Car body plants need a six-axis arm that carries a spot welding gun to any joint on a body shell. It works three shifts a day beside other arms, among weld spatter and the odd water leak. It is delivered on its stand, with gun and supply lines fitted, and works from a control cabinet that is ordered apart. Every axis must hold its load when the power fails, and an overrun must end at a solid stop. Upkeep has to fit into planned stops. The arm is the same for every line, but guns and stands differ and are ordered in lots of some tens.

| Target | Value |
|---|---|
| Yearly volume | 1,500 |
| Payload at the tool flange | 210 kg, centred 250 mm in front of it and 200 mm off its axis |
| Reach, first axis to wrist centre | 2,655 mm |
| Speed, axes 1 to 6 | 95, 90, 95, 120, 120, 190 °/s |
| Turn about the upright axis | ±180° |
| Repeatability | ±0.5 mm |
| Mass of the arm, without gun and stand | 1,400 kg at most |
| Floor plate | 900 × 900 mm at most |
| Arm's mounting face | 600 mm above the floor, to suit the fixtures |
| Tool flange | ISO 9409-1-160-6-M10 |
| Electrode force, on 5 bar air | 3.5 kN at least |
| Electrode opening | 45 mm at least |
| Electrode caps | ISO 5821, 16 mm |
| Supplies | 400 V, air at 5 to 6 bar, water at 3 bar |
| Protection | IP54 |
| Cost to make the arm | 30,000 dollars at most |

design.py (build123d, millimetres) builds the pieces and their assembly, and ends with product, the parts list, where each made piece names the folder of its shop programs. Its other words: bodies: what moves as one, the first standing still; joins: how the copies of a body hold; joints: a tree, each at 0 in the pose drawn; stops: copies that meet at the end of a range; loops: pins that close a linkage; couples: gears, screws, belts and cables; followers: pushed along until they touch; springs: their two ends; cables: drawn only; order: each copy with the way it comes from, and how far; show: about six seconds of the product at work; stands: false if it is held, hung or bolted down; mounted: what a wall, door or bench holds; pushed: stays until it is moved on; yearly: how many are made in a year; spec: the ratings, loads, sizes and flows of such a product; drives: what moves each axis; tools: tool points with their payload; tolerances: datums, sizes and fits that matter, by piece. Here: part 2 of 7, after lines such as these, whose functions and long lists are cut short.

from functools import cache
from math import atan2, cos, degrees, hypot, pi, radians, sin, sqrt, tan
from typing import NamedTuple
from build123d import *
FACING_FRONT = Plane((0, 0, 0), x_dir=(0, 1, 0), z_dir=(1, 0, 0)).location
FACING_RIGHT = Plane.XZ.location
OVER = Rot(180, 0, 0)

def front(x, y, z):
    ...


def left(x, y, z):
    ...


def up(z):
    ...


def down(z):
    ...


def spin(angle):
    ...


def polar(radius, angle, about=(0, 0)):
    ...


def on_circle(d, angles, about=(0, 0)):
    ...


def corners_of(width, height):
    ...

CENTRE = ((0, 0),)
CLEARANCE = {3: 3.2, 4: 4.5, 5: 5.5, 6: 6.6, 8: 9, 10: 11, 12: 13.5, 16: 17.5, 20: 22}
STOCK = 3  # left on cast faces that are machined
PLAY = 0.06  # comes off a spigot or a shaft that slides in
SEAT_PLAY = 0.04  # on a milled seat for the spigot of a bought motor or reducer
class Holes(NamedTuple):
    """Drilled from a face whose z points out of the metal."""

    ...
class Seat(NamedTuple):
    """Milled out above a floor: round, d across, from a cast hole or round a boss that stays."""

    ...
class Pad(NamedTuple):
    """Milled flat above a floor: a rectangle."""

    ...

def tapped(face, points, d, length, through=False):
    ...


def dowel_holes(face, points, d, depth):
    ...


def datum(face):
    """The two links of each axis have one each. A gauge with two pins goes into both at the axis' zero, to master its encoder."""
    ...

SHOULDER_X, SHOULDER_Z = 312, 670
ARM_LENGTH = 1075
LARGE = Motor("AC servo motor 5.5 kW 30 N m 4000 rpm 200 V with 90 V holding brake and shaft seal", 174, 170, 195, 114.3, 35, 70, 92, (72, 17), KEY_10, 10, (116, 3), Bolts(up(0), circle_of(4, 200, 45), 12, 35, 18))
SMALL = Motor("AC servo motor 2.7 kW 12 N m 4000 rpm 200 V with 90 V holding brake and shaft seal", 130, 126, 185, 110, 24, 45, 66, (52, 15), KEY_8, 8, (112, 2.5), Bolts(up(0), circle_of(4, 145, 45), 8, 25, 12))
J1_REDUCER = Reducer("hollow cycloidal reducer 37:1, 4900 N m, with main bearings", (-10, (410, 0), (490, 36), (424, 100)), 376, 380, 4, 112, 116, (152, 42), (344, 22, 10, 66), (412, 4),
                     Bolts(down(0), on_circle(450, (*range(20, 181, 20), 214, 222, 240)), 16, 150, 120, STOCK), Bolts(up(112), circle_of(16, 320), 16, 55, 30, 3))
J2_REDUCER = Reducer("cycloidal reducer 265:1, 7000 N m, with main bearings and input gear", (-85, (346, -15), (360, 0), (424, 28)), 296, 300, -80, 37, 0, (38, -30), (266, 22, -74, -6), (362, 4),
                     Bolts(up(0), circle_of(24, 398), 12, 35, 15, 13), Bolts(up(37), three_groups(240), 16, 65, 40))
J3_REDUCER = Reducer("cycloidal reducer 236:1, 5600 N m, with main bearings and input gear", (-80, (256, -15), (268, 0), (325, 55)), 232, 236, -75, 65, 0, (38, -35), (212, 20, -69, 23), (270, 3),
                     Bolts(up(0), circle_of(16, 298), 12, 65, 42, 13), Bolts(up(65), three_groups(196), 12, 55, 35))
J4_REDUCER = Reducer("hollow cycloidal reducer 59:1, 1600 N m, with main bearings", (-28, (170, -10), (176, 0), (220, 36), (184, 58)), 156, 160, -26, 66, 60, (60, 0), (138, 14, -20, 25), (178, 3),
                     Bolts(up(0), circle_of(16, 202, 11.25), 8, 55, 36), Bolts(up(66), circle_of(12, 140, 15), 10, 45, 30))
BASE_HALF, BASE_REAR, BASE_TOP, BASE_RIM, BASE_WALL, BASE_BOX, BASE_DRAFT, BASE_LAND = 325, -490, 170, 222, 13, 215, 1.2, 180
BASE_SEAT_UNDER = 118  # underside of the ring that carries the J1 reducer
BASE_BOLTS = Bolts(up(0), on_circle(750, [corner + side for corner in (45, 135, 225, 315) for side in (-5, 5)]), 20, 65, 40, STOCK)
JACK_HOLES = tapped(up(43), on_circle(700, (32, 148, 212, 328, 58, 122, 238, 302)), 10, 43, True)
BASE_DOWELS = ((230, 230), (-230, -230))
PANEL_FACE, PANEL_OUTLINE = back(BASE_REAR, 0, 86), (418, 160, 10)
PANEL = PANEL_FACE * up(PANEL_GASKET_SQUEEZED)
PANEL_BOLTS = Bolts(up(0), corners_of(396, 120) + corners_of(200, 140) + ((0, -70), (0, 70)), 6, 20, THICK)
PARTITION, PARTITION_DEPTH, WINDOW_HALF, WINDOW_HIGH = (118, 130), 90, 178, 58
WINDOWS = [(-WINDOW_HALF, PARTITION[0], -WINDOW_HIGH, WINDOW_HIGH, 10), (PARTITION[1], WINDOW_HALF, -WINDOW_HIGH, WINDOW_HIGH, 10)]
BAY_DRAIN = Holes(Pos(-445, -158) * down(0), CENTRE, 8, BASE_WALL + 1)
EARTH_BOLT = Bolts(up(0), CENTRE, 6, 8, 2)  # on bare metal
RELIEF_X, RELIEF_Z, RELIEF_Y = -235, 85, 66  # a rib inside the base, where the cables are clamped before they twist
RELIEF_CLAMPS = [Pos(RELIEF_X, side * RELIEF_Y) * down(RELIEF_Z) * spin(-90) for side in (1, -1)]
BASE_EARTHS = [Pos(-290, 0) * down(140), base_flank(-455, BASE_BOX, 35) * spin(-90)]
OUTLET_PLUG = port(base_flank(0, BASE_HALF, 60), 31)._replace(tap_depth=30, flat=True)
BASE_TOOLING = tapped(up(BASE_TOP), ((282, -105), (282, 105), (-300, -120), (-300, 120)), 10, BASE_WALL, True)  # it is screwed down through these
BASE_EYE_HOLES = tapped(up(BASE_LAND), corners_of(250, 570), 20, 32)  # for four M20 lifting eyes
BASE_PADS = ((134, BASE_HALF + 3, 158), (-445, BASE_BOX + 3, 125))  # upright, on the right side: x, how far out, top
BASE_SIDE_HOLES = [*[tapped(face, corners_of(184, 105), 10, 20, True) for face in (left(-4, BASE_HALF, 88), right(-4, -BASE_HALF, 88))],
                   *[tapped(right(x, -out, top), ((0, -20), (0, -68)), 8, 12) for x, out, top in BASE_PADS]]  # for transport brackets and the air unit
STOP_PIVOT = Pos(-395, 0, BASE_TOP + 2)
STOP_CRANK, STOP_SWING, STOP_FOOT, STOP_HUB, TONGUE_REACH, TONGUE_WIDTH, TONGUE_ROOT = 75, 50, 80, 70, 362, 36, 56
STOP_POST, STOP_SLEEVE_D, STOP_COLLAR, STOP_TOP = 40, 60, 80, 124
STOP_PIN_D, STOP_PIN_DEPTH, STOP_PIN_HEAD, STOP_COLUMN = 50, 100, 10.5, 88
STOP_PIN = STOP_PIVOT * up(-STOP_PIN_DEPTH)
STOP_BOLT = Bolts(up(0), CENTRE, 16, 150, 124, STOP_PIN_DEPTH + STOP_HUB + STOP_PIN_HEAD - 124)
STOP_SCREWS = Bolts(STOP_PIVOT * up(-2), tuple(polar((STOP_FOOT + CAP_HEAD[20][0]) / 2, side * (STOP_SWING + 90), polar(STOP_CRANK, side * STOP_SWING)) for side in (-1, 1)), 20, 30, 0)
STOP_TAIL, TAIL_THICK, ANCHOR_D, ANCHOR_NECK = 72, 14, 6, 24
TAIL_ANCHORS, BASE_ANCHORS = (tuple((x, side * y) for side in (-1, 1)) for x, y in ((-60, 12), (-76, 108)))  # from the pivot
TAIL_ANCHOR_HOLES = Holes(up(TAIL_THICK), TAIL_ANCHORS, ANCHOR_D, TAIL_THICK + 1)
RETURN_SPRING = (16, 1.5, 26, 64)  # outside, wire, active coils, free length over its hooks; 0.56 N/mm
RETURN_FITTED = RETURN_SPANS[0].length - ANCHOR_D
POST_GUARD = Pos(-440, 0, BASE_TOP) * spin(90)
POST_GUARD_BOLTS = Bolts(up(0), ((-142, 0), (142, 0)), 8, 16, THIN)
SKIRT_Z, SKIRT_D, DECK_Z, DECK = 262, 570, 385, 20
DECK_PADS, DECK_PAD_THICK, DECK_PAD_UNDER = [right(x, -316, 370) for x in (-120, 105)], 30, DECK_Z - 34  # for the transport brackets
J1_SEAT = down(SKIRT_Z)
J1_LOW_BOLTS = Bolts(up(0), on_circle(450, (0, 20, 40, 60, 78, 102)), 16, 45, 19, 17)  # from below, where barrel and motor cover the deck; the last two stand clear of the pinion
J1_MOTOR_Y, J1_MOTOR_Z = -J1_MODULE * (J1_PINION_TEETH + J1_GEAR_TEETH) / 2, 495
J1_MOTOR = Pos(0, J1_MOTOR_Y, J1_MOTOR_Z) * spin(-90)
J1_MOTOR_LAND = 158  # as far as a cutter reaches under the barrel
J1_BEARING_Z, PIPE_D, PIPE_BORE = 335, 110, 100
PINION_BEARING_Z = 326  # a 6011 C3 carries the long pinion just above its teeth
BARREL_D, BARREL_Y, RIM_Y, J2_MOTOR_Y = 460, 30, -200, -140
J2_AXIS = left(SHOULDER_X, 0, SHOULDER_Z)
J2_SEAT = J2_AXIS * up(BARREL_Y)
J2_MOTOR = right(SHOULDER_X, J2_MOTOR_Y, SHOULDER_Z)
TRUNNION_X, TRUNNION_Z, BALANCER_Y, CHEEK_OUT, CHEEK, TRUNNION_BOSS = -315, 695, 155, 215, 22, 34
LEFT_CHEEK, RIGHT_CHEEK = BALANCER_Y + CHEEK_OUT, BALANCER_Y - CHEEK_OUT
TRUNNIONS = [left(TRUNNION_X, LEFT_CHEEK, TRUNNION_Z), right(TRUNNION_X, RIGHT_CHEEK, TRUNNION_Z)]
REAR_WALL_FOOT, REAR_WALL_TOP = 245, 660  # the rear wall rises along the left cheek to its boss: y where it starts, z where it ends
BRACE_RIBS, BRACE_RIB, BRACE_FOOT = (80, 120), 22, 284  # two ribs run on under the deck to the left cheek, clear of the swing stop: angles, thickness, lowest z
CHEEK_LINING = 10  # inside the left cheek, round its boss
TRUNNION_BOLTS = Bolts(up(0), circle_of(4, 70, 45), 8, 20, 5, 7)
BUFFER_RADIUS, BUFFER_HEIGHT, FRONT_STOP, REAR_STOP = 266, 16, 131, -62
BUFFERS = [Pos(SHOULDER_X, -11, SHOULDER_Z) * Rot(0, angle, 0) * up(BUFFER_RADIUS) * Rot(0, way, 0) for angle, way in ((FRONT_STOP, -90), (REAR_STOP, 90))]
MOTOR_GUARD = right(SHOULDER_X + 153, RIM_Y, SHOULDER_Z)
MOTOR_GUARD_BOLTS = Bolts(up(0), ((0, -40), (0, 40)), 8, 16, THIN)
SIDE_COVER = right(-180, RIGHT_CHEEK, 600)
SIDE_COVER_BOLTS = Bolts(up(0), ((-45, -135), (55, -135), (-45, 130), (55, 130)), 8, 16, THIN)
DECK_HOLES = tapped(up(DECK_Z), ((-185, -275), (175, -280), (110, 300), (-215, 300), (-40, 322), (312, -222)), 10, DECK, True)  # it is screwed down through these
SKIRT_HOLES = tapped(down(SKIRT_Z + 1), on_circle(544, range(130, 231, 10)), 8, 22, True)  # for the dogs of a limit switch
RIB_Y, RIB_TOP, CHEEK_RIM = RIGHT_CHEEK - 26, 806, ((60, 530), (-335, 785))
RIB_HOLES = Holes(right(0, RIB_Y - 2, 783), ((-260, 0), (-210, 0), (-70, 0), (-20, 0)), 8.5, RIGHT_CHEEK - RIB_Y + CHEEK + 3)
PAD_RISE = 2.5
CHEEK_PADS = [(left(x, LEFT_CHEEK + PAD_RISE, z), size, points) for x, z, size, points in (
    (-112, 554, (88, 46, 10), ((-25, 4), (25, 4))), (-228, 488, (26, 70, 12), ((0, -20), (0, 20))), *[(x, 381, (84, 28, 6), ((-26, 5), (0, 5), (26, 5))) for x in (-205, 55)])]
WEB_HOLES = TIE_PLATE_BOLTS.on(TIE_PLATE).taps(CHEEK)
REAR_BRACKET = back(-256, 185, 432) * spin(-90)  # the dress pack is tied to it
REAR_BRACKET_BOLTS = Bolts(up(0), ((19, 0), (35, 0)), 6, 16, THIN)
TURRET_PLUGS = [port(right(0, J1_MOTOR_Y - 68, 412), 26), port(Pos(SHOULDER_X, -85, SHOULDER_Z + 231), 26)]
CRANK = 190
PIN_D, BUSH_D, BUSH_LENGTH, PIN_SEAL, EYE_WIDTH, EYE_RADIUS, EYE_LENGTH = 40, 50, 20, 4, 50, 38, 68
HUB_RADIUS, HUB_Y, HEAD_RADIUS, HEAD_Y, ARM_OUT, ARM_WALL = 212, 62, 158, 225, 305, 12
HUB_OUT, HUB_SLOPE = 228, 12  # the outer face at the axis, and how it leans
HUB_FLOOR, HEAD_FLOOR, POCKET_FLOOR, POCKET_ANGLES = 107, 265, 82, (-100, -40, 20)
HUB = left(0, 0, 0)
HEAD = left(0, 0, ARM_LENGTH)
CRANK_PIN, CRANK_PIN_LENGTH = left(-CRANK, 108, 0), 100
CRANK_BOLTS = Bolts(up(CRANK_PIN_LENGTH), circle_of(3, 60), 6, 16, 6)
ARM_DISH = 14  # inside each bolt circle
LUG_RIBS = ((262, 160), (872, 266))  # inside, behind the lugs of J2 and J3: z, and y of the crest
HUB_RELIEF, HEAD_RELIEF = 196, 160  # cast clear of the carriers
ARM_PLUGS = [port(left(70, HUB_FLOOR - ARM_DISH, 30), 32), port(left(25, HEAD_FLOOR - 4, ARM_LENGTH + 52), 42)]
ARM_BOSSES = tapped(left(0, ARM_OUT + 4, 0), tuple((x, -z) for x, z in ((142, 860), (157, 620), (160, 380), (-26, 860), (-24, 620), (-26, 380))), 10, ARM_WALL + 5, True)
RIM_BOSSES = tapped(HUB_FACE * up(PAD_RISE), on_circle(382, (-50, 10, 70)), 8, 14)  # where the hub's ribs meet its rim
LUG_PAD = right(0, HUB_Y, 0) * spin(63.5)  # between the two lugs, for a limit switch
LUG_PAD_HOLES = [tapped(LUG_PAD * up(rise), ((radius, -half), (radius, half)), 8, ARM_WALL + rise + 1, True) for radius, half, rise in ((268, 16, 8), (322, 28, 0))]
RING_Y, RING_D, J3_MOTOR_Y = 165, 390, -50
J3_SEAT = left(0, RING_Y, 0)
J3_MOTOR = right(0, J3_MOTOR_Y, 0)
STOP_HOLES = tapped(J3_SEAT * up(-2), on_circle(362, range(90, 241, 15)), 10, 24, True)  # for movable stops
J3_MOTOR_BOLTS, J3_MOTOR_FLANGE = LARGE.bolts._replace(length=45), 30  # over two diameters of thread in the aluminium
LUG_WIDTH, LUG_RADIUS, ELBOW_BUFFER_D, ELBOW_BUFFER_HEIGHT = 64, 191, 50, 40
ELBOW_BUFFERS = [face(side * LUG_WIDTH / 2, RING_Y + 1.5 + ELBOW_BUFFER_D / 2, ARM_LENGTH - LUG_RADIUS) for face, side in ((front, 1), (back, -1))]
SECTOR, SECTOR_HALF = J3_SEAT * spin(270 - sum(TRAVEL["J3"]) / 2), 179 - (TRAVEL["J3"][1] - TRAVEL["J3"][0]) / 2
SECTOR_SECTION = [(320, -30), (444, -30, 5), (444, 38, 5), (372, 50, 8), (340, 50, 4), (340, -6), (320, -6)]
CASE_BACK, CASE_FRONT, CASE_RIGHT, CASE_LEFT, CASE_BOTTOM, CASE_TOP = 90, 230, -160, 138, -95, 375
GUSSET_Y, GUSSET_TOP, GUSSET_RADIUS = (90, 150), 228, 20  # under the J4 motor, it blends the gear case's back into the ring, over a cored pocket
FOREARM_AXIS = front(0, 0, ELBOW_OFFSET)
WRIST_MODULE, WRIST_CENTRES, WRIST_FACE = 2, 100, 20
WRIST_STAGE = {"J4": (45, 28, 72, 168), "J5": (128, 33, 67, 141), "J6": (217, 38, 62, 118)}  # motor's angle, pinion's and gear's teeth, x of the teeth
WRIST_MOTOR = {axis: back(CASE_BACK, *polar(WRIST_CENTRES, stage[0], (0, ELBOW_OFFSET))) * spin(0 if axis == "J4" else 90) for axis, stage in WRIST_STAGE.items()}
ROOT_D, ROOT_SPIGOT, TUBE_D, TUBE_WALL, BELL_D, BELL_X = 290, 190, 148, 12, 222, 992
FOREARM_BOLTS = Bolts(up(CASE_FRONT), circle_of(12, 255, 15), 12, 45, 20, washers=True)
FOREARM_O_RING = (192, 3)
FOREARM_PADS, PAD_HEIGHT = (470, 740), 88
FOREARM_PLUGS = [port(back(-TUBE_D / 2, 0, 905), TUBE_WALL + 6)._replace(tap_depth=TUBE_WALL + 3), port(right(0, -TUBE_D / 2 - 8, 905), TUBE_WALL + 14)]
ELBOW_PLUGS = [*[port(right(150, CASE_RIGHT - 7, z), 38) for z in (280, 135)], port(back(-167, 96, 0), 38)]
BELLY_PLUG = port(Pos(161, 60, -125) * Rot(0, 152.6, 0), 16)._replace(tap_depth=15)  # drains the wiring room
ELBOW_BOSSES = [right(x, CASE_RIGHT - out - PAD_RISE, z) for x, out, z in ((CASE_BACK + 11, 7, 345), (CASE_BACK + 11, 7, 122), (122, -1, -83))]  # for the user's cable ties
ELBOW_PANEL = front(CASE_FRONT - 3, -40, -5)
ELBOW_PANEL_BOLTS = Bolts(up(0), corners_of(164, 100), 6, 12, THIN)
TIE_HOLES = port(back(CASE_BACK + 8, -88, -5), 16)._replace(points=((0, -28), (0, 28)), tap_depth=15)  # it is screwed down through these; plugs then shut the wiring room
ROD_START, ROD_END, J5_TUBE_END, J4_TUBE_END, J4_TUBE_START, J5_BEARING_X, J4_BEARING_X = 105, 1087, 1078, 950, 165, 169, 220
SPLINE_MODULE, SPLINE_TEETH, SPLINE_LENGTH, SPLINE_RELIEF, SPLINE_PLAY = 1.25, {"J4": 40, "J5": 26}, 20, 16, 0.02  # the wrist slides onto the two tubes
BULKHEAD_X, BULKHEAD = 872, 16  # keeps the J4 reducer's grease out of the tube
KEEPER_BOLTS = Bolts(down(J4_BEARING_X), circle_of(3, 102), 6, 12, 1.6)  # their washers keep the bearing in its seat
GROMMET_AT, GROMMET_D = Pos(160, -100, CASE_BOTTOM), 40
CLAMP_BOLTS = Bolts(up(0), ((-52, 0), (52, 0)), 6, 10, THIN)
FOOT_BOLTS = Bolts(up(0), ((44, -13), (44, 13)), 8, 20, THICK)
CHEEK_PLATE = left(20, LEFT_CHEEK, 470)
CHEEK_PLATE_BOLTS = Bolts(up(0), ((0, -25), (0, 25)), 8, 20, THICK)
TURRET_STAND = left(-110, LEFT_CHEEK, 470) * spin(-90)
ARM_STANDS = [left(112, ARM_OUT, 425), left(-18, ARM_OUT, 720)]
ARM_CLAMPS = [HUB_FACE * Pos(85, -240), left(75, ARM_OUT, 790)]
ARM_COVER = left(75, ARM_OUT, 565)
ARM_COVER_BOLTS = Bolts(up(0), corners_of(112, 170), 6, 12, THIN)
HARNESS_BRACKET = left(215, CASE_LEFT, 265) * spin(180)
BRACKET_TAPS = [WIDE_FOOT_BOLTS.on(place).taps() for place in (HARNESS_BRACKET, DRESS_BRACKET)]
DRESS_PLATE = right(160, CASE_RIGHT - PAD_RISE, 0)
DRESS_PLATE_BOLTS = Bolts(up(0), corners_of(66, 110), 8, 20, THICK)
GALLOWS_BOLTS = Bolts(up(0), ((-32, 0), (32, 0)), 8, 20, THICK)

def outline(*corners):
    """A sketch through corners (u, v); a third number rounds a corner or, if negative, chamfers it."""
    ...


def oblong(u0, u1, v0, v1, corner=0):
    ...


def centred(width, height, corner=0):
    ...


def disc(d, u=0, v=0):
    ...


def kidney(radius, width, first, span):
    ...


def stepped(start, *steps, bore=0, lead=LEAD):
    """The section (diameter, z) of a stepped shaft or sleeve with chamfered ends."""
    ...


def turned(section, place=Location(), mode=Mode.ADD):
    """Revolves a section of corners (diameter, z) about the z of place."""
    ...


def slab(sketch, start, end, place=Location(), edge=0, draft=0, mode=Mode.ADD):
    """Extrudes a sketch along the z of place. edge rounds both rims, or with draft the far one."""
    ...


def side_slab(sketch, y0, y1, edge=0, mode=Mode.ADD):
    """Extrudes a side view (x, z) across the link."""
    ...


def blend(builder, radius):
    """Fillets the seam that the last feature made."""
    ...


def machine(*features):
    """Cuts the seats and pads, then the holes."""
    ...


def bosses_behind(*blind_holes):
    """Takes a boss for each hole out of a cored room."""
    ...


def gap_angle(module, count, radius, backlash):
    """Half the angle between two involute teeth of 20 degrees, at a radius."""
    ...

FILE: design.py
def spline_hole(count):
    """The corners of the broached hole that a splined end slides in."""
    radii = [SPLINE_MODULE * (count / 2 + height) for height in (-0.9, -0.2, 0.5, 1.2)]
    return [polar(radius, (k + side / 2) * 360 / count - side * gap_angle(SPLINE_MODULE, count, radius, -SPLINE_PLAY)) for k in range(count) for side in (-1, 1) for radius in radii[::-side]]


def key_place(key, shaft, z):
    return front(shaft / 2 - key.in_shaft, 0, z)


def key_seat(key, shaft, z):
    slab(centred(key.width, key.length, key.width / 2), 0, key.height, key_place(key, shaft, z), mode=Mode.SUBTRACT)


def keyway(key, bore, start, end):
    slab(oblong(0, bore / 2 + key.in_hub, -key.width / 2, key.width / 2), start, end, mode=Mode.SUBTRACT)


def o_ring_groove(ring, face):
    """A face groove that squeezes the cord by a fifth."""
    bore, cord = ring
    turned([(bore, 0), (bore + 2.8 * cord, 0), (bore + 2.8 * cord, 0.8 * cord), (bore, 0.8 * cord)], face, Mode.SUBTRACT)


def o_ring_place(ring, face):
    return face * up(0.3 * ring[1])


# ================================================================ castings: skin, cored room, then what is machined
PLUG_BOSS = [(0, -14), (28, -14), (24, 0, 2), (0, 0)]


def base_plan(inset, rear):
    """The cross that is left between the four bolt pockets, with the connector box behind it."""
    half, arm, waist, box = BASE_HALF - inset, 160 - inset, 232 - inset * 0.6, BASE_BOX - 2 * inset
    side = [(half, arm, 18), (waist + 20, arm, 25), (arm, waist + 20, 25), (arm, half, 18), (-arm, half, 18), (-arm, waist + 20, 25), (-waist - 20, arm, 25), (-BASE_HALF - 5 - inset, arm, 15), (-BASE_HALF - 5 - inset, box, 15), (rear, box, 0)]
    return outline(*side, *[(x, -y, r) for x, y, r in side[::-1]])


@cache
def base_skin():
    with BuildPart() as skin:
        slab(base_plan(0, BASE_REAR - 30), -STOCK, BASE_TOP, edge=8, draft=BASE_DRAFT)
        slab(oblong(BASE_REAR - 50, BASE_REAR - STOCK, -300, 300), -10, BASE_RIM, mode=Mode.SUBTRACT)
        slab(centred(2 * BASE_HALF - 10, 2 * BASE_HALF - 10, 45), -STOCK, BASE_BOLTS.grip + STOCK, edge=5, draft=2)
        turned([(0, BASE_TOP - 20), (536, BASE_TOP - 20), (534, BASE_TOP + 2), (496, BASE_TOP + 8, 16), (492, BASE_RIM, 6), (0, BASE_RIM)])
        turned([(0, 156 + STOCK), (450, 156 + STOCK, 4), (456, BASE_RIM), (0, BASE_RIM)], mode=Mode.SUBTRACT)
        slab(disc(STOP_FOOT), -6, STOCK, STOP_PIVOT, draft=5)
        for x, y in BASE_ANCHORS:
            slab(disc(24, x, y), -6, TAIL_THICK, STOP_PIVOT, edge=2, draft=5)
        slab(oblong(-16, 16, 234, 264, 6), BASE_TOP - 5, BASE_RIM - 7, edge=2, draft=3)  # rib for the mastering gauge
        for x, out, top in BASE_PADS:
            slab(oblong(x - 19, x + 19, -out, 16 - out, 5), -STOCK, top, draft=BASE_DRAFT)
        for x, y in corners_of(192, 570):
            slab(Pos(x, y) * centred(110, 50, 10), BASE_TOP - 6, BASE_LAND, edge=3, draft=4)
    return skin.part


@cache
def base_room():
    with BuildPart() as room:
        slab(base_plan(BASE_WALL + 1, BASE_REAR + 22), -40, BASE_TOP - BASE_WALL, edge=8, draft=BASE_DRAFT)
        turned([(240, BASE_SEAT_UNDER), (362, BASE_SEAT_UNDER, 10), (400, 138, 10), (480, 144, 10), (500, BASE_TOP), (240, BASE_TOP)], mode=Mode.SUBTRACT)
        with Locations([spin(side * angle) for side in (-1, 1) for angle in (33, 57, 123, 147)]):
            slab(outline((184, 122), (290, 20), (290, BASE_TOP), (184, BASE_TOP)), -9, 9, FACING_RIGHT, edge=5, mode=Mode.SUBTRACT)
        slab(oblong(BASE_REAR, -BASE_HALF, -BASE_BOX, BASE_BOX), -50, BASE_WALL, mode=Mode.SUBTRACT)  # floor of the connector box, which overhangs the riser
        slab(disc(STOP_COLUMN), 0, BASE_TOP, STOP_PIVOT * OVER, mode=Mode.SUBTRACT)
        slab(Pos(RELIEF_X, 0) * centred(22, 300), RELIEF_Z, BASE_TOP, edge=3, mode=Mode.SUBTRACT)
        slab(disc(24), -25, 0, BASE_EARTHS[0], edge=2, mode=Mode.SUBTRACT)
        slab(disc(28), -OUTLET_PLUG.tap_depth, 0, OUTLET_PLUG.face, edge=3, mode=Mode.SUBTRACT)
        for x, y in BASE_EYE_HOLES.points:
            slab(disc(46, x, y), BASE_LAND - 52, BASE_LAND, edge=6, mode=Mode.SUBTRACT)
        for place in STOP_SCREWS.places():
            slab(disc(48), 0, STOP_SCREWS.length + 2, place * OVER, edge=5, draft=3, mode=Mode.SUBTRACT)
        slab(disc(250), 100, 200)
        slab(oblong(*PARTITION, -BASE_TOP / 2, BASE_TOP / 2), -PARTITION_DEPTH, 0, PANEL_FACE, edge=4, mode=Mode.SUBTRACT)
        for window in WINDOWS:
            slab(oblong(*window), -40, 40, PANEL_FACE)
    return room.part


BASE_FLOOR = SKIRT_Z - J1_REDUCER.out
BASE_UNDER = [Pad(Pos((BASE_HALF + BASE_REAR) / 2, 0) * down(0), BASE_HALF - BASE_REAR + 10, 2 * BASE_HALF + 10)]
BASE_BACK = [Pad(Pos(BASE_REAR - 11, 0) * half(BASE_TOP / 2), 22, 2 * BASE_BOX + 30, BASE_TOP / 2 + STOCK) for half in (down, up)]  # the gasket's face
BASE_ABOVE = [Seat(up(BASE_FLOOR), J1_REDUCER.carrier + SEAT_PLAY, 6 + STOCK, 250, fit=True), Seat(STOP_PIVOT, STOP_FOOT + 4, STOCK), Seat(STOP_PIN, STOP_PIN_D, STOP_PIN_DEPTH, fit=True)]
BASE_HOLES = [*BASE_BOLTS.holes(), *J1_REDUCER.carrier_bolts.on(J1_SEAT).holes(), PANEL_BOLTS.on(PANEL).taps(), STOP_BOLT.on(STOP_PIN).taps(), STOP_SCREWS.taps(STOP_SCREWS.length + 2), POST_GUARD_BOLTS.on(POST_GUARD).taps(BASE_WALL), JACK_HOLES, *BASE_SIDE_HOLES,
              BASE_EYE_HOLES, OUTLET_PLUG, *[CLAMP_BOLTS.on(place).taps() for place in RELIEF_CLAMPS], *[EARTH_BOLT.on(place).taps() for place in BASE_EARTHS], dowel_holes(JACK_HOLES.face, BASE_DOWELS, 16, 46), datum(left(0, 262, 205)),
              BAY_DRAIN, Holes(STOP_PIVOT * up(TAIL_THICK), BASE_ANCHORS, ANCHOR_D, TAIL_THICK), tapped(Pos(-462, 0, BASE_TOP), corners_of(24, 392), 6, 10)]


def make_base():
    with BuildPart() as base:
        add(base_skin())
        add(base_room(), mode=Mode.SUBTRACT)
        machine(*BASE_UNDER, *BASE_BACK, *BASE_ABOVE, BASE_TOOLING, *BASE_HOLES)
    return base.part


@cache
def swing_stop_skin():
    half = STOP_FOOT / 2
    with BuildPart() as skin:
        slab(oblong(-half, STOP_CRANK + half, -half, half, half), -STOCK, 34, edge=4, draft=2)
        turned([(0, 26), (77, 26), (75, STOP_HUB + STOCK), (0, STOP_HUB + STOCK)], spin(180))
        turned([(0, 30), (66, 30), (62, STOP_COLLAR + STOCK), (STOP_POST + 8, STOP_COLLAR + STOCK), (STOP_POST + 6, STOP_TOP), (0, STOP_TOP)], Pos(STOP_CRANK, 0))
        slab(oblong(0, STOP_CRANK, -26, 26), 30, STOP_HUB - 2, edge=4, draft=3)
        slab(oblong(-STOP_TAIL, 0, -24, 24, 10), -STOCK, TAIL_THICK, edge=3, draft=2)
    return skin.part


SWING_STOP_SOLE = Pad(Pos((STOP_CRANK + STOP_FOOT / 2 - STOP_TAIL) / 2, 0) * down(0), STOP_CRANK + STOP_FOOT / 2 + STOP_TAIL + 8, STOP_FOOT + 8)
SWING_STOP_HUB = [Seat(up(STOP_HUB), 80, STOCK), Seat(up(-1), STOP_PIN_D, STOP_HUB + 1, fit=True), Seat(Pos(STOP_CRANK, 0, STOP_COLLAR), 82, STOP_TOP - STOP_COLLAR, boss=STOP_POST, fit=True)]
STOP_SLEEVE = stepped(STOP_COLLAR, (STOP_SLEEVE_D, STOP_TOP), bore=STOP_POST - 0.6, lead=1.5)
STOP_PIN_TOP = STOP_BOLT.grip + STOP_BOLT.sunk
STOP_PIN_SECTION = [*stepped(0, (STOP_PIN_D - PLAY, STOP_PIN_DEPTH + STOP_HUB + 0.5), (62, STOP_PIN_TOP), lead=1)[1:-1], (25, STOP_PIN_TOP), (25, STOP_BOLT.grip), (CLEARANCE[16], STOP_BOLT.grip), (CLEARANCE[16], 0)]


def make_stop_pin():
    with BuildPart() as pin:
        turned(STOP_PIN_SECTION)
    return pin.part


def make_return_spring():
    outside, wire = RETURN_SPRING[:2]
    with BuildPart() as coil:
        slab(disc(outside) - disc(outside - 2 * wire), 0, RETURN_FITTED)
    return coil.part


def make_swing_stop():
    with BuildPart() as stop:
        add(swing_stop_skin())
        machine(SWING_STOP_SOLE, *SWING_STOP_HUB, TAIL_ANCHOR_HOLES)
    return stop.part


def from_shoulder(radius, angle):
    """A point (x, z) of the turret, at an angle forward from upright."""
    return polar(radius, 90 - angle, (SHOULDER_X, SHOULDER_Z))


NOSE_TIP, NOSE_ROOT, REAR_NOSE_Y = from_shoulder(305, FRONT_STOP + 5), (300, DECK_Z + 5), (-38, 16)  # the ends of the front nose's underside; the rear one's flanks


@cache
def turret_skin():
    with BuildPart() as skin:
        # shoulder barrel on its pedestal, with the two buffer noses and the ribs under the motor
        turned([(0, RIM_Y), (342, RIM_Y, 5), (352, -180, 8), (BARREL_D - 18, -170, 22), (BARREL_D, BARREL_Y + STOCK, 6), (0, BARREL_Y + STOCK)], J2_AXIS * spin(90))
        slab(oblong(140, 328, -160, 20, 25), DECK_Z - 10, SHOULDER_Z - 60, draft=-3)
        blend(skin, 10)
        side_slab(outline(from_shoulder(200, FRONT_STOP), (*from_shoulder(305, FRONT_STOP), 8), (*NOSE_TIP, 12), NOSE_ROOT, (NOSE_ROOT[0], 500)), -50, 26, edge=6)
        side_slab(outline(from_shoulder(200, REAR_STOP), (*from_shoulder(300, REAR_STOP), 8), (*from_shoulder(300, REAR_STOP - 6), 12), from_shoulder(200, REAR_STOP - 35)), *REAR_NOSE_Y, edge=6)
        side_slab(outline((318, DECK_Z - 10), (338, DECK_Z - 10), (456, 584), (438, 594)), -194, -70, edge=5)
        for x, foot, head in ((142, -262, 620), (268, -250, 520)):
            slab(outline((-150, DECK_Z - 10), (foot, DECK_Z - 10), (-192, head), (-150, head)), x, x + 14, FACING_FRONT, edge=4)
        # the cheeks that carry the balancer
        side_slab(outline((-258, DECK_Z - 10), (170, DECK_Z - 10), (170, 800), (-300, 790, 25), (-385, 690, 60), (-262, 520, 80)), RIGHT_CHEEK, RIGHT_CHEEK + CHEEK, edge=6)
        side_slab(outline((-296, 758, 10), (40, 758, 90), (130, 640), (200, 700), (200, 852), (0, RIB_TOP, 200), (-296, RIB_TOP, 14)), RIB_Y, RIGHT_CHEEK + CHEEK - 3, edge=6)
        side_slab(outline((-266, DECK_Z - DECK - 4, 8), (112, DECK_Z - DECK - 4, 8), (*CHEEK_RIM[0], 30), (*CHEEK_RIM[1], 62), (-392, 668, 62), (-268, 500, 80)), LEFT_CHEEK - CHEEK, LEFT_CHEEK, edge=6)
        slab(outline((RIGHT_CHEEK + 10, DECK_Z - 10), (LEFT_CHEEK - 10, DECK_Z - 10), (LEFT_CHEEK - 10, REAR_WALL_TOP), (REAR_WALL_FOOT, 425, 80), (RIGHT_CHEEK + 10, 425)), -256, -242, FACING_FRONT, edge=5)
        side_slab(outline((-262, 500, 20), (-110, 620, 20), (-331, 774, 52), (-383, 669, 52)), LEFT_CHEEK - CHEEK - CHEEK_LINING, LEFT_CHEEK - 8, edge=6)
        for place in TRUNNIONS:
            slab(disc(100), -TRUNNION_BOSS, STOCK, place)
        for face, size, _ in CHEEK_PADS:
            slab(centred(*size), -6, 0, face, edge=1.5, draft=8)
        for x in (-235, -45):
            slab(Pos(x, 0) * centred(88, 36, 8), -6, 0, RIB_HOLES.face, edge=1.5, draft=8)
        slab(Pos(SHOULDER_X, 2) * centred(50, 46, 5), SHOULDER_Z + BARREL_D / 2 - 8, SHOULDER_Z + BARREL_D / 2 + 1, edge=1.5, draft=8)
        # deck, with pads for the transport brackets
        slab(outline((-215, -310, 15), (185, -310, 30), (345, -245, 25), (345, 70, 120), (108, LEFT_CHEEK - 4), (-262, LEFT_CHEEK - 4), (-262, -110, 100)), DECK_Z - DECK, DECK_Z, edge=5)
        for x, y, _ in (pad.position for pad in DECK_PADS):
            side_slab(oblong(x - 42, x + 42, DECK_PAD_UNDER, DECK_Z + 4, 6), y, y + DECK_PAD_THICK, edge=3)
        # hub over the centre gear, skirt, ribs with pockets between them, and the tongue for the swing stop
        turned([(0, SKIRT_Z - STOCK), (494, SKIRT_Z - STOCK), (500, SKIRT_Z + 1), (SKIRT_D, SKIRT_Z + 1), (SKIRT_D - 2, 283, 5), (488, 287, 10), (484, DECK_Z - 10), (0, DECK_Z - 10)])
        with Locations([spin(angle) for angle in (-160, -120, -60, -40, -20, 0, 20, 60, 100)]):
            slab(outline((230, 275), (258, 275), (280, DECK_Z - 12), (230, DECK_Z - 12)), -8, 8, FACING_RIGHT, edge=4)
        for angle in BRACE_RIBS:
            reach = (LEFT_CHEEK - CHEEK / 2) / sin(radians(angle))
            slab(outline((230, BRACE_FOOT), (248, BRACE_FOOT), (reach, DECK_Z - DECK), (reach, DECK_Z - 8), (230, DECK_Z - 8)), -BRACE_RIB / 2, BRACE_RIB / 2, spin(angle) * FACING_RIGHT, edge=4)
        with Locations([spin(angle) for angle in (-170, -129, -50, -30, -10, 10, 70, 90, 110, 130, 150, 170)]):
            slab(oblong(-23, 23, 300, DECK_Z - DECK - 3, 12), 208, 260, FACING_FRONT, edge=6, mode=Mode.SUBTRACT)
        tongue = [(265, 75, 8), (298, TONGUE_ROOT / 2, 20), (TONGUE_REACH, TONGUE_WIDTH / 2, 6)]
        slab(outline(*tongue, *[(x, -y, r) for x, y, r in tongue[::-1]]), SKIRT_Z + 2, 295, edge=4)
        # pedestal of the J1 motor
        turned([(0, 280), (128, 280), (127, DECK_Z - 8), (156, DECK_Z - 8), (156, DECK_Z - 1), (126, DECK_Z + 1, 10), (124, J1_MOTOR_Z - 42, 12), (160, J1_MOTOR_Z - 20), (0, J1_MOTOR_Z - 20)], Pos(0, J1_MOTOR_Y))
        slab(centred(LARGE.flange + 4, LARGE.flange + 4, 16), -22, -1, J1_MOTOR)
        slab(centred(J1_MOTOR_LAND, J1_MOTOR_LAND, 10), -1, STOCK, J1_MOTOR)
        slab(oblong(-18, 18, -34, 18, 5), -20, 0, TURRET_PLUGS[0].face, edge=2)
        turned(PLUG_BOSS, TURRET_PLUGS[1].face * spin(45))
        # recess of the J2 motor, cable windows and the pockets in the top rib
        turned([(0, RIM_Y), (296, RIM_Y), (268, J2_MOTOR_Y + 5, 8), (0, J2_MOTOR_Y + 5)], J2_AXIS, Mode.SUBTRACT)
        slab(centred(LARGE.flange + 12, LARGE.flange + 12, 26), -8, STOCK, J2_MOTOR)
        for window in (oblong(-105, 115, DECK_Z + 8, 545, 35), oblong(-205, -140, 490, 710, 25)):
            side_slab(window, RIGHT_CHEEK - 1, RIGHT_CHEEK + CHEEK + 1, mode=Mode.SUBTRACT)
        for pocket in (outline((8, 792, 8), (72, 806, 10), (52, 752, 10)), outline((88, 810, 10), (134, 820, 8), (84, 716, 8), (66, 748, 10))):
            side_slab(pocket, RIB_Y - 10, RIGHT_CHEEK - 4, edge=4, mode=Mode.SUBTRACT)
    return skin.part


@cache
def turret_room():
    with BuildPart() as room:
        turned([(0, SKIRT_Z - 30), (404, SKIRT_Z - 30), (404, 273), (388, 273), (388, DECK_Z - DECK, 10), (190, DECK_Z - DECK, 8), (186, J1_BEARING_Z - STOCK), (155, J1_BEARING_Z - STOCK), (155, 360), (120, 360), (120, DECK_Z + 30), (0, DECK_Z + 30)])
        slab(disc(112, 0, J1_MOTOR_Y), PINION_BEARING_Z - 14, DECK_Z, edge=4, mode=Mode.SUBTRACT)
        turned([(0, 277), (70, 277), *[(d, PINION_BEARING_Z + z) for d, z in ((70, -6), (85, -6), (85, 18), (96, 26))], (96, J1_MOTOR_Z + 30), (0, J1_MOTOR_Z + 30)], Pos(0, J1_MOTOR_Y))
        turned([(0, J2_MOTOR_Y - 20), (100, J2_MOTOR_Y - 20), (100, -122), (160, -122, 6), (172, -110, 6), (296, -110, 12), (310, -158, 10), (412, -158, 12), (424, -6, 12), (354, -4), (354, BARREL_Y + 20), (0, BARREL_Y + 20)], J2_AXIS)
        for place in TRUNNIONS:
            slab(disc(PIN_D - 2 * STOCK), -TRUNNION_BOSS - 15, 15, place)
        side_slab(outline((162, DECK_Z + 6, 14), (262, DECK_Z + 6, 14), (262, 446, 14), (162, 492, 14)), -180, 4, edge=6)
        side_slab(oblong(240, 310, DECK_Z + 9, 434, 12), -142, 1, edge=6)
        bosses_behind(LARGE.bolts.on(J2_MOTOR).taps())
    return room.part


TURRET_UNDER = [Seat(J1_SEAT, 502, STOCK, 404), Seat(J1_SEAT * up(-11), J1_REDUCER.spigot + SEAT_PLAY, 11, 404, fit=True), Seat(down(J1_BEARING_Z), 190, STOCK, 155), Seat(down(J1_BEARING_Z + 18), 165, 18, 155, fit=True)]
TURRET_ABOVE = [Pad(J1_MOTOR, J1_MOTOR_LAND + 1, J1_MOTOR_LAND + 1), Seat(J1_MOTOR * up(-7), LARGE.pilot + SEAT_PLAY, 7, 96, fit=True)]
PINION_SEAT = Seat(Pos(0, J1_MOTOR_Y, PINION_BEARING_Z - 2), 90, 26, 85)  # a cast funnel leads the bearing in
TURRET_SEAL_SEAT = Seat(down(374), 130, 14, 120, fit=True)
TRUNNION_SEATS = [[Seat(place, 104, STOCK, 34), Seat(place * up(-TRUNNION_BOSS - 1), PIN_D, TRUNNION_BOSS + 1, 34, fit=True)] for place in TRUNNIONS]
TURRET_LEFT = [Seat(J2_SEAT, BARREL_D + 6, STOCK, 354), Seat(J2_SEAT * up(-17), J2_REDUCER.spigot + SEAT_PLAY, 17, 354, fit=True)]
TURRET_RIGHT = [Seat(J2_MOTOR, 244, STOCK, 100), Seat(J2_MOTOR * up(-7), LARGE.pilot + SEAT_PLAY, 7, 100, fit=True)]
DECK_SPOT_FACES, J1_CASE_HOLES = J1_REDUCER.case_bolts.on(J1_SEAT).holes()

TURRET_HOLES = [
    J1_CASE_HOLES, SKIRT_HOLES, J1_LOW_BOLTS.on(J1_SEAT).taps(), LARGE.bolts.on(J1_MOTOR).taps(22),
    J2_REDUCER.case_bolts.on(J2_SEAT).taps(), LARGE.bolts.on(J2_MOTOR).taps(),
    *[TRUNNION_BOLTS.on(place).taps() for place in TRUNNIONS], *[tapped(place, CENTRE, 10, 20) for place in BUFFERS],
    MOTOR_GUARD_BOLTS.on(MOTOR_GUARD).taps(), SIDE_COVER_BOLTS.on(SIDE_COVER).taps(CHEEK), CHEEK_PLATE_BOLTS.on(CHEEK_PLATE).taps(CHEEK), FOOT_BOLTS.on(TURRET_STAND).taps(CHEEK),
    *[tapped(pad, ((-26, 0), (0, 0), (26, 0)), 12, 20) for pad in DECK_PADS],
    *[tapped(face, points, 12, 20) if len(points) > 2 else tapped(face, points, 8, 14) for face, _, points in CHEEK_PADS],
    *TURRET_PLUGS, REAR_BRACKET_BOLTS.on(REAR_BRACKET).taps(14), datum(left(0, SKIRT_D / 2, 273)), datum(front(SHOULDER_X + BARREL_D / 2, 12, SHOULDER_Z)),
]


def make_turret():
    with BuildPart() as turret:
        add(turret_skin())
        add(turret_room(), mode=Mode.SUBTRACT)
        machine(*TURRET_UNDER, TURRET_SEAL_SEAT, *TURRET_ABOVE, PINION_SEAT, *TURRET_LEFT, *TURRET_RIGHT, *TRUNNION_SEATS[0], *TRUNNION_SEATS[1])
        machine(DECK_HOLES, RIB_HOLES, WEB_HOLES, DECK_SPOT_FACES, *TURRET_HOLES)
    return turret.part


def arm_side_view(inset):
    """From the hub's middle to the head's: straight in front, scooped behind to clear the balancer."""
    return outline((HUB_RADIUS - inset, inset - HUB_RADIUS, HUB_RADIUS - inset), (HUB_RADIUS - inset, 60, 900), (192 - inset, 330, 2000), (182 - inset, 720, 3000), (HEAD_RADIUS - inset, ARM_LENGTH - 30, 700),
                   (HEAD_RADIUS - inset, ARM_LENGTH + HEAD_RADIUS - inset, HEAD_RADIUS - inset), (inset - HEAD_RADIUS, ARM_LENGTH + HEAD_RADIUS - inset, HEAD_RADIUS - inset), (inset - HEAD_RADIUS, ARM_LENGTH - 55, HEAD_RADIUS - inset),
                   (inset - 50, 865, 260), (inset - 62, 240, 200), (inset - HUB_RADIUS, 90, HUB_RADIUS - inset), (inset - HUB_RADIUS, inset - HUB_RADIUS, HUB_RADIUS - inset))


def arm_front_view(inset):
    """(y, z): the arm bows out to the left, so that the elbow can swing past it."""
    lean, out = tan(radians(HUB_SLOPE)), HUB_OUT - inset
    return outline((HUB_Y + inset, -300), (out - 300 * lean, -300), (ARM_OUT - inset, (ARM_OUT - HUB_OUT) / lean, 250), (ARM_OUT - inset, 1300),
                   (HEAD_Y + inset, 1300), (HEAD_Y + inset, 900, 60), (150 + inset, 690, 1500), (HUB_Y + inset, 380, 700))


@cache
def arm_skin():
    with BuildPart() as skin:
        side_slab(arm_side_view(0), 0, ARM_OUT + 20)
        slab(arm_front_view(0), -300, 300, FACING_FRONT, mode=Mode.INTERSECT)
        blend(skin, 14)
        # lobe for the crank pin, and the lugs that meet the buffers
        side_slab(disc(96, -CRANK, 0), HUB_Y + 6, HUB_OUT - 12, edge=8)
        for first, last in ((3, 16), (37, 50)):
            side_slab(outline(*[(*polar(radius, 90 - angle), 8) for radius, angle in ((238, first), (312, first), (312, last), (238, last))]), -25, HUB_Y + 70, edge=6)
            blend(skin, 8)
        top = ARM_LENGTH - LUG_RADIUS + ELBOW_BUFFER_D / 2 + 3
        slab(outline((RING_Y + 2, top, 6), (HEAD_Y + 20, top), (HEAD_Y + 20, top - 150), (RING_Y + 2, top - 80, 20)), -LUG_WIDTH / 2, LUG_WIDTH / 2, FACING_FRONT, edge=3)
        blend(skin, 8)
        for u, v in ARM_BOSSES.points:
            slab(disc(30, u, v), -10, 0, ARM_BOSSES.face, edge=2, draft=10)
        for u, v in RIM_BOSSES.points:
            slab(disc(24, u, v), -10, 0, RIM_BOSSES.face, edge=1.5, draft=10)
        slab(oblong(246, 292, -36, 36, 6), -4, 8, LUG_PAD, edge=2, draft=8)
        # recesses for the bolt circles, and the pockets that leave the hub's ribs
        turned([(0, HUB_FLOOR - ARM_DISH), (192, HUB_FLOOR - ARM_DISH, 6), (202, HUB_FLOOR + STOCK, 3), (280, HUB_FLOOR + STOCK, 5), (288, ARM_OUT), (0, ARM_OUT)], HUB, Mode.SUBTRACT)
        turned([(0, HEAD_FLOOR - ARM_DISH), (152, HEAD_FLOOR - ARM_DISH, 6), (164, HEAD_FLOOR + STOCK, 3), (228, HEAD_FLOOR + STOCK, 8), (274, ARM_OUT + 1), (0, ARM_OUT + 1)], HEAD, Mode.SUBTRACT)
        turned(PLUG_BOSS, ARM_PLUGS[1].face * spin(45))
        for face, d in ((HUB * down(HUB_Y), HUB_RELIEF), (HEAD * down(HEAD_Y), HEAD_RELIEF)):
            slab(disc(d), -9, 6, face, edge=3, mode=Mode.SUBTRACT)
        for middle in POCKET_ANGLES:
            slab(kidney(175, 40, -middle - 20, 40), POCKET_FLOOR, ARM_OUT, HUB, mode=Mode.SUBTRACT)
        side_slab(oblong(-300, EYE_RADIUS + 3 - CRANK, -250, 250), BALANCER_Y - EYE_WIDTH / 2 - 3, BALANCER_Y + EYE_WIDTH / 2 + 3, edge=3, mode=Mode.SUBTRACT)
    return skin.part


@cache
def arm_room():
    with BuildPart() as room:
        side_slab(arm_side_view(ARM_WALL) & oblong(-300, 300, 185, 890), 0, ARM_OUT + 20)
        slab(arm_front_view(ARM_WALL), -300, 300, FACING_FRONT, mode=Mode.INTERSECT)
        blend(room, 8)
        side_slab(outline((-60, 200), (-60, 160, 12), (64, 160, 150), (172, 48, 10), (196, 48, 10), (190, 200)), HUB_Y + 16, HUB_OUT - 4, edge=6)
        side_slab(outline((-45, 870), (150, 870), (147, 1000), (-105, 975)) - disc(292, 0, ARM_LENGTH), HEAD_Y + 13, ARM_OUT - 14)
        # behind each stop lug, a pad on the skin and a rib across the arm
        slab(outline((150, 780), (ARM_OUT, 880), (ARM_OUT, 950), (150, 950)), -7, 7, FACING_FRONT, mode=Mode.SUBTRACT)
        slab(outline((190, 770), (HEAD_Y + 20, 840, 30), (HEAD_Y + 30, 950), (190, 950)), -60, 50, FACING_FRONT, edge=5, mode=Mode.SUBTRACT)
        side_slab(oblong(-4, 88, 218, 324, 14), HUB_Y, HUB_Y + 2 * ARM_WALL, edge=5, mode=Mode.SUBTRACT)
        for z, crest in LUG_RIBS:
            slab(oblong(-120, 220, 0, crest), z - 8, z + 8, edge=5, mode=Mode.SUBTRACT)
        slab(oblong(-75, 15, 130, 205, 15), 100, 220)
        slab(centred(56, 130, 25), -40, 20, ARM_COVER)
        for first, span, floor in ((119, 36, 224), (205, 18, 116)):
            side_slab(kidney(178, 32, first, span), HUB_Y - 20, floor, edge=6)
    return room.part


ARM_INSIDE = [Seat(HUB * down(BARREL_Y + J2_REDUCER.out), J2_REDUCER.carrier + SEAT_PLAY, 5, HUB_RELIEF, fit=True), Seat(HEAD * down(RING_Y + J3_REDUCER.out), J3_REDUCER.carrier + SEAT_PLAY, 5, HEAD_RELIEF, fit=True)]
ARM_OUTSIDE = [Seat(HUB * up(HUB_FLOOR), 268, STOCK, boss=210), Seat(CRANK_PIN * up(CRANK_PIN_LENGTH), 80, 32), Seat(CRANK_PIN, PIN_D, CRANK_PIN_LENGTH, fit=True), Seat(HEAD * up(HEAD_FLOOR), 218, STOCK, boss=174)]
POCKET_DRAINS = Holes(HUB * down(HUB_Y), on_circle(360, [middle + side for middle in POCKET_ANGLES for side in (-20, 0, 20)]), 8.5, POCKET_FLOOR - HUB_Y + 1)
ARM_HOLES = [
    *J2_REDUCER.carrier_bolts.on(HUB * up(BARREL_Y)).holes(), *J3_REDUCER.carrier_bolts.on(HEAD * up(RING_Y)).holes(), CRANK_BOLTS.on(CRANK_PIN).taps(),
    *[CLAMP_BOLTS.on(place).taps(ARM_WALL + 2) for place in ARM_CLAMPS], *[FOOT_BOLTS.on(place).taps(ARM_WALL + 2) for place in ARM_STANDS], ARM_COVER_BOLTS.on(ARM_COVER).taps(ARM_WALL + 2), ARM_BOSSES, RIM_BOSSES, *LUG_PAD_HOLES,
    *ARM_PLUGS, *[tapped(face, CENTRE, 10, 18) for face in ELBOW_BUFFERS], datum(front(HUB_RADIUS, 86, 0)), datum(front(HEAD_RADIUS, HEAD_FLOOR, ARM_LENGTH)),
]


def make_lower_arm():
    with BuildPart() as arm:
        add(arm_skin())
        add(arm_room(), mode=Mode.SUBTRACT)
        machine(*ARM_INSIDE, *ARM_OUTSIDE, POCKET_DRAINS, *ARM_HOLES)
    return arm.part


def stop_sector():
    """A part of a ring; its ends lie square to the buffers."""
    apex = ((LUG_WIDTH / 2 + ELBOW_BUFFER_HEIGHT) / sin(radians(SECTOR_HALF)), 0)
    with BuildPart(mode=Mode.PRIVATE) as sector:
        turned(SECTOR_SECTION, spin(180))
        slab(outline(apex, *on_circle(2 * RING_D, (-SECTOR_HALF, SECTOR_HALF), apex)), -60, 60, mode=Mode.INTERSECT)
        blend(sector, 2)
    return sector.part


@cache
def elbow_skin():
    with BuildPart() as skin:
        slab(outline((CASE_RIGHT, CASE_BOTTOM, 20), (CASE_LEFT, CASE_BOTTOM, 20), (CASE_LEFT, CASE_TOP, 20), (CASE_RIGHT + 2, CASE_TOP, 75), (CASE_RIGHT, 90)), CASE_BACK + 8, CASE_FRONT - 3, FACING_FRONT, edge=8)
        slab(oblong(CASE_RIGHT - 40, 20, 240, CASE_TOP + 40, 20), CASE_FRONT - 24, CASE_FRONT + 20, FACING_FRONT, edge=8, mode=Mode.SUBTRACT)
        slab(oblong(CASE_RIGHT - 7, CASE_LEFT + 5, 88, CASE_TOP + 5, 24), CASE_BACK, CASE_BACK + 22, FACING_FRONT, edge=5)
        turned([(0, J3_MOTOR_Y + 10), (156, J3_MOTOR_Y + 10), (160, 4, 15), (316, 50, 25), (326, RING_Y - 26, 8), (RING_D - 2, RING_Y - 26, 5), (RING_D, RING_Y - 2, 3), (330, RING_Y - 2), (328, RING_Y + STOCK), (0, RING_Y + STOCK)], HUB * spin(180))
        side_slab(outline((30, -180), (12, -212, 8), (-34, -212, 8), (-56, -172)), RING_Y - 23, RING_Y - 4, edge=3)
        side_slab(outline((CASE_FRONT - 8, CASE_BOTTOM + 15), (CASE_FRONT - 8, CASE_BOTTOM + 2, 10), (50, -182, 30), (-30, -150, 10), (-30, CASE_BOTTOM + 15)), -20, CASE_LEFT - 6, edge=6)
        add(SECTOR * stop_sector())
        side_slab(outline((CASE_BACK + 16, GUSSET_TOP), (CASE_BACK + 1, GUSSET_TOP), (CASE_BACK - 4, GUSSET_TOP - 16, GUSSET_RADIUS), (-40, 150), (10, 150), (CASE_BACK - 2, GUSSET_TOP - 40, 8), (CASE_BACK + 2, 160), (CASE_BACK + 16, 160)), *GUSSET_Y, edge=4)
        slab(centred(LARGE.flange + 2, LARGE.flange + 2, 14), -J3_MOTOR_FLANGE, STOCK, J3_MOTOR)
        turned([(0, CASE_FRONT - 32), (ROOT_D + 2, CASE_FRONT - 32, 5), (ROOT_D + 2, CASE_FRONT + STOCK), (0, CASE_FRONT + STOCK)], FOREARM_AXIS * spin(-90))
        for seat in WRIST_MOTOR.values():
            slab(centred(SMALL.flange, SMALL.flange, 14), -12, STOCK, seat)
        for plug in ELBOW_PLUGS:
            turned(PLUG_BOSS, plug.face * spin(45))
        for _, v in DRESS_PLATE_BOLTS.points[:2]:
            slab(Pos(0, v) * centred(96, 34, 8), -6, 0, DRESS_PLATE, edge=1.5, draft=8)
        for face in ELBOW_BOSSES:
            slab(disc(20), -16, 0, face, edge=1.5, draft=3)
        slab(oblong(-4, 64, -68, 68), 0, 20, HARNESS_BRACKET, mode=Mode.SUBTRACT)
    return skin.part


@cache
def elbow_room():
    with BuildPart() as room:
        slab(outline((CASE_RIGHT + 14, 96, 50), (CASE_LEFT - 17, 96, 14), (CASE_LEFT - 26, CASE_TOP - 26, 25), (CASE_RIGHT + 14, CASE_TOP - 26, 50)), CASE_BACK + 25, 192, FACING_FRONT, edge=6)
        bosses_behind(*BRACKET_TAPS)
        slab(disc(ROOT_SPIGOT - 2 * STOCK), 180, CASE_FRONT + 20, FOREARM_AXIS)
        for seat, stage in zip(WRIST_MOTOR.values(), WRIST_STAGE.values()):
            slab(disc(WRIST_MODULE * (stage[1] + 2) + 6), -40, 20, seat)
        side_slab(outline((-14, -95, 8), (-14, -141, 8), (51, -167, 20), (CASE_FRONT - 17, CASE_BOTTOM + 12, 10), (CASE_FRONT - 17, 85, 12), (CASE_BACK + 22, 85, 12), (CASE_BACK + 22, -95, 8)), -6, CASE_LEFT - 13, edge=6)
        turned([(0, 0), (132, 4), (294, 54), (294, RING_Y), (0, RING_Y)], HUB * spin(180), Mode.SUBTRACT)
        turned([(0, J3_MOTOR_Y - 20), (100, J3_MOTOR_Y - 20), (110, 20, 15), (262, 64, 15), (262, RING_Y + 20), (0, RING_Y + 20)], HUB * spin(180))
        slab(oblong(CASE_RIGHT + 14, 30, CASE_BOTTOM + 14, 83, 15), CASE_BACK + 20, CASE_FRONT - 17, FACING_FRONT, edge=6)
        slab(centred(140, 80, 12), -25, 20, ELBOW_PANEL)
        slab(disc(GROMMET_D), -20, 25, GROMMET_AT)
    return room.part


ELBOW_LEFT = [Seat(J3_SEAT, 334, STOCK, 262), Seat(J3_SEAT * up(-17), J3_REDUCER.spigot + SEAT_PLAY, 17, 262, fit=True)]
ELBOW_RIGHT = [Pad(J3_MOTOR, LARGE.flange + 4, LARGE.flange + 4), Seat(J3_MOTOR * up(-7), LARGE.pilot + SEAT_PLAY, 7, 100, fit=True)]
ELBOW_FRONT = [Seat(FOREARM_AXIS * up(CASE_FRONT), ROOT_D + 8, STOCK, 184), Seat(FOREARM_AXIS * up(CASE_FRONT - 12), ROOT_SPIGOT, 12, 184, fit=True),
               Seat(FOREARM_AXIS * up(ROD_START), 32, 10, fit=True), Seat(FOREARM_AXIS * up(ROD_START - 2), 26, 2)]
ELBOW_BACK = [cut for seat in WRIST_MOTOR.values() for cut in (Pad(seat, SMALL.flange + 2, SMALL.flange + 2), Seat(seat * up(-7), SMALL.pilot + SEAT_PLAY, 7, 70, fit=True))]
ELBOW_HOLES = [
    J3_REDUCER.case_bolts.on(J3_SEAT).taps(), J3_MOTOR_BOLTS.on(J3_MOTOR).taps(J3_MOTOR_FLANGE), FOREARM_BOLTS.on(FOREARM_AXIS).taps(), *[SMALL.bolts.on(seat).taps()._replace(tap_depth=15, depth=17) for seat in WRIST_MOTOR.values()],
    ELBOW_PANEL_BOLTS.on(ELBOW_PANEL).taps(), *BRACKET_TAPS, DRESS_PLATE_BOLTS.on(DRESS_PLATE).taps(15 + PAD_RISE),
    *ELBOW_PLUGS, BELLY_PLUG, *[tapped(face, CENTRE, 6, 8) for face in ELBOW_BOSSES], datum(front(RING_D / 2, RING_Y - 12, 0)),
]


def make_elbow_housing():
    with BuildPart() as elbow:
        add(elbow_skin())
        add(elbow_room(), mode=Mode.SUBTRACT)
        machine(*ELBOW_LEFT, *ELBOW_RIGHT, *ELBOW_FRONT, *ELBOW_BACK, STOP_HOLES, TIE_HOLES, *ELBOW_HOLES)
    return elbow.part


FOREARM_PAD_FACES = [left(0, PAD_HEIGHT, x) * spin(90) for x in FOREARM_PADS]


@cache
def forearm_skin():
    """Along z, with its pads toward y; the end faces carry their stock as shallow cones."""
    with BuildPart() as skin:
        turned([(0, J4_BEARING_X - 5), (ROOT_SPIGOT + 2 * STOCK, J4_BEARING_X - 2), (ROOT_SPIGOT + 2 * STOCK, CASE_FRONT - 4), (ROOT_D, CASE_FRONT - 2), (ROOT_D, CASE_FRONT + 22, 3), (206, CASE_FRONT + 25, 12), (184, 290, 60), (TUBE_D, 340, 120),
                (TUBE_D, 932, 40), (BELL_D, 968, 16), (BELL_D, BELL_X + 2), (0, BELL_X + 5)])
        for face in FOREARM_PAD_FACES:
            slab(centred(100, 44, 12), -24, 0, face, edge=2, draft=5)
        turned(PLUG_BOSS, FOREARM_PLUGS[1].face * spin(45))
    return skin.part


@cache
def forearm_room():
    bore = TUBE_D - 2 * TUBE_WALL
    with BuildPart() as room:
        turned([(0, 170), (72, 170), (72, 252, 2), (108, 252, 4), (114, 238, 4), (172, 238, 8), (bore, 335, 100),
                (bore, BULKHEAD_X, 8), (72, BULKHEAD_X, 2), (72, BULKHEAD_X + BULKHEAD), (bore, BULKHEAD_X + BULKHEAD, 6), (bore, 936, 30), (170, 960), (170, BELL_X + 50), (0, BELL_X + 50)])
    return room.part


FOREARM_ROOT = [Seat(down(J4_BEARING_X), ROOT_SPIGOT + 12, 5, 72), Seat(down(CASE_FRONT), ROOT_D + 6, 10, boss=ROOT_SPIGOT - 2 * PLAY, fit=True), Seat(down(J4_BEARING_X + 18), 90, 18, 72, fit=True), Seat(down(J4_BEARING_X + 28), 80, 10, 72, fit=True)]
FOREARM_FLANGE = Seat(up(CASE_FRONT + FOREARM_BOLTS.grip), ROOT_D + 6, 8, boss=228)
FOREARM_BELL = [Seat(up(BELL_X), BELL_D + 6, 5, 170), Seat(up(BELL_X - 30), J4_REDUCER.spigot + SEAT_PLAY, 30, 170, fit=True), Seat(up(BULKHEAD_X + BULKHEAD - 10), 80, 10, 72, fit=True)]
FOREARM_HOLES = [*FOREARM_BOLTS.holes(), J4_REDUCER.case_bolts.on(up(BELL_X)).taps(), *[GALLOWS_BOLTS.on(face).taps() for face in FOREARM_PAD_FACES], KEEPER_BOLTS.taps(), *FOREARM_PLUGS, datum(left(0, BELL_D / 2, BELL_X - 12))]


def make_forearm():
    with BuildPart() as forearm:
        add(forearm_skin())
        add(forearm_room(), mode=Mode.SUBTRACT)
        machine(*FOREARM_ROOT, FOREARM_FLANGE, *FOREARM_BELL, *FOREARM_HOLES)
        o_ring_groove(FOREARM_O_RING, up(CASE_FRONT))
    return forearm.part
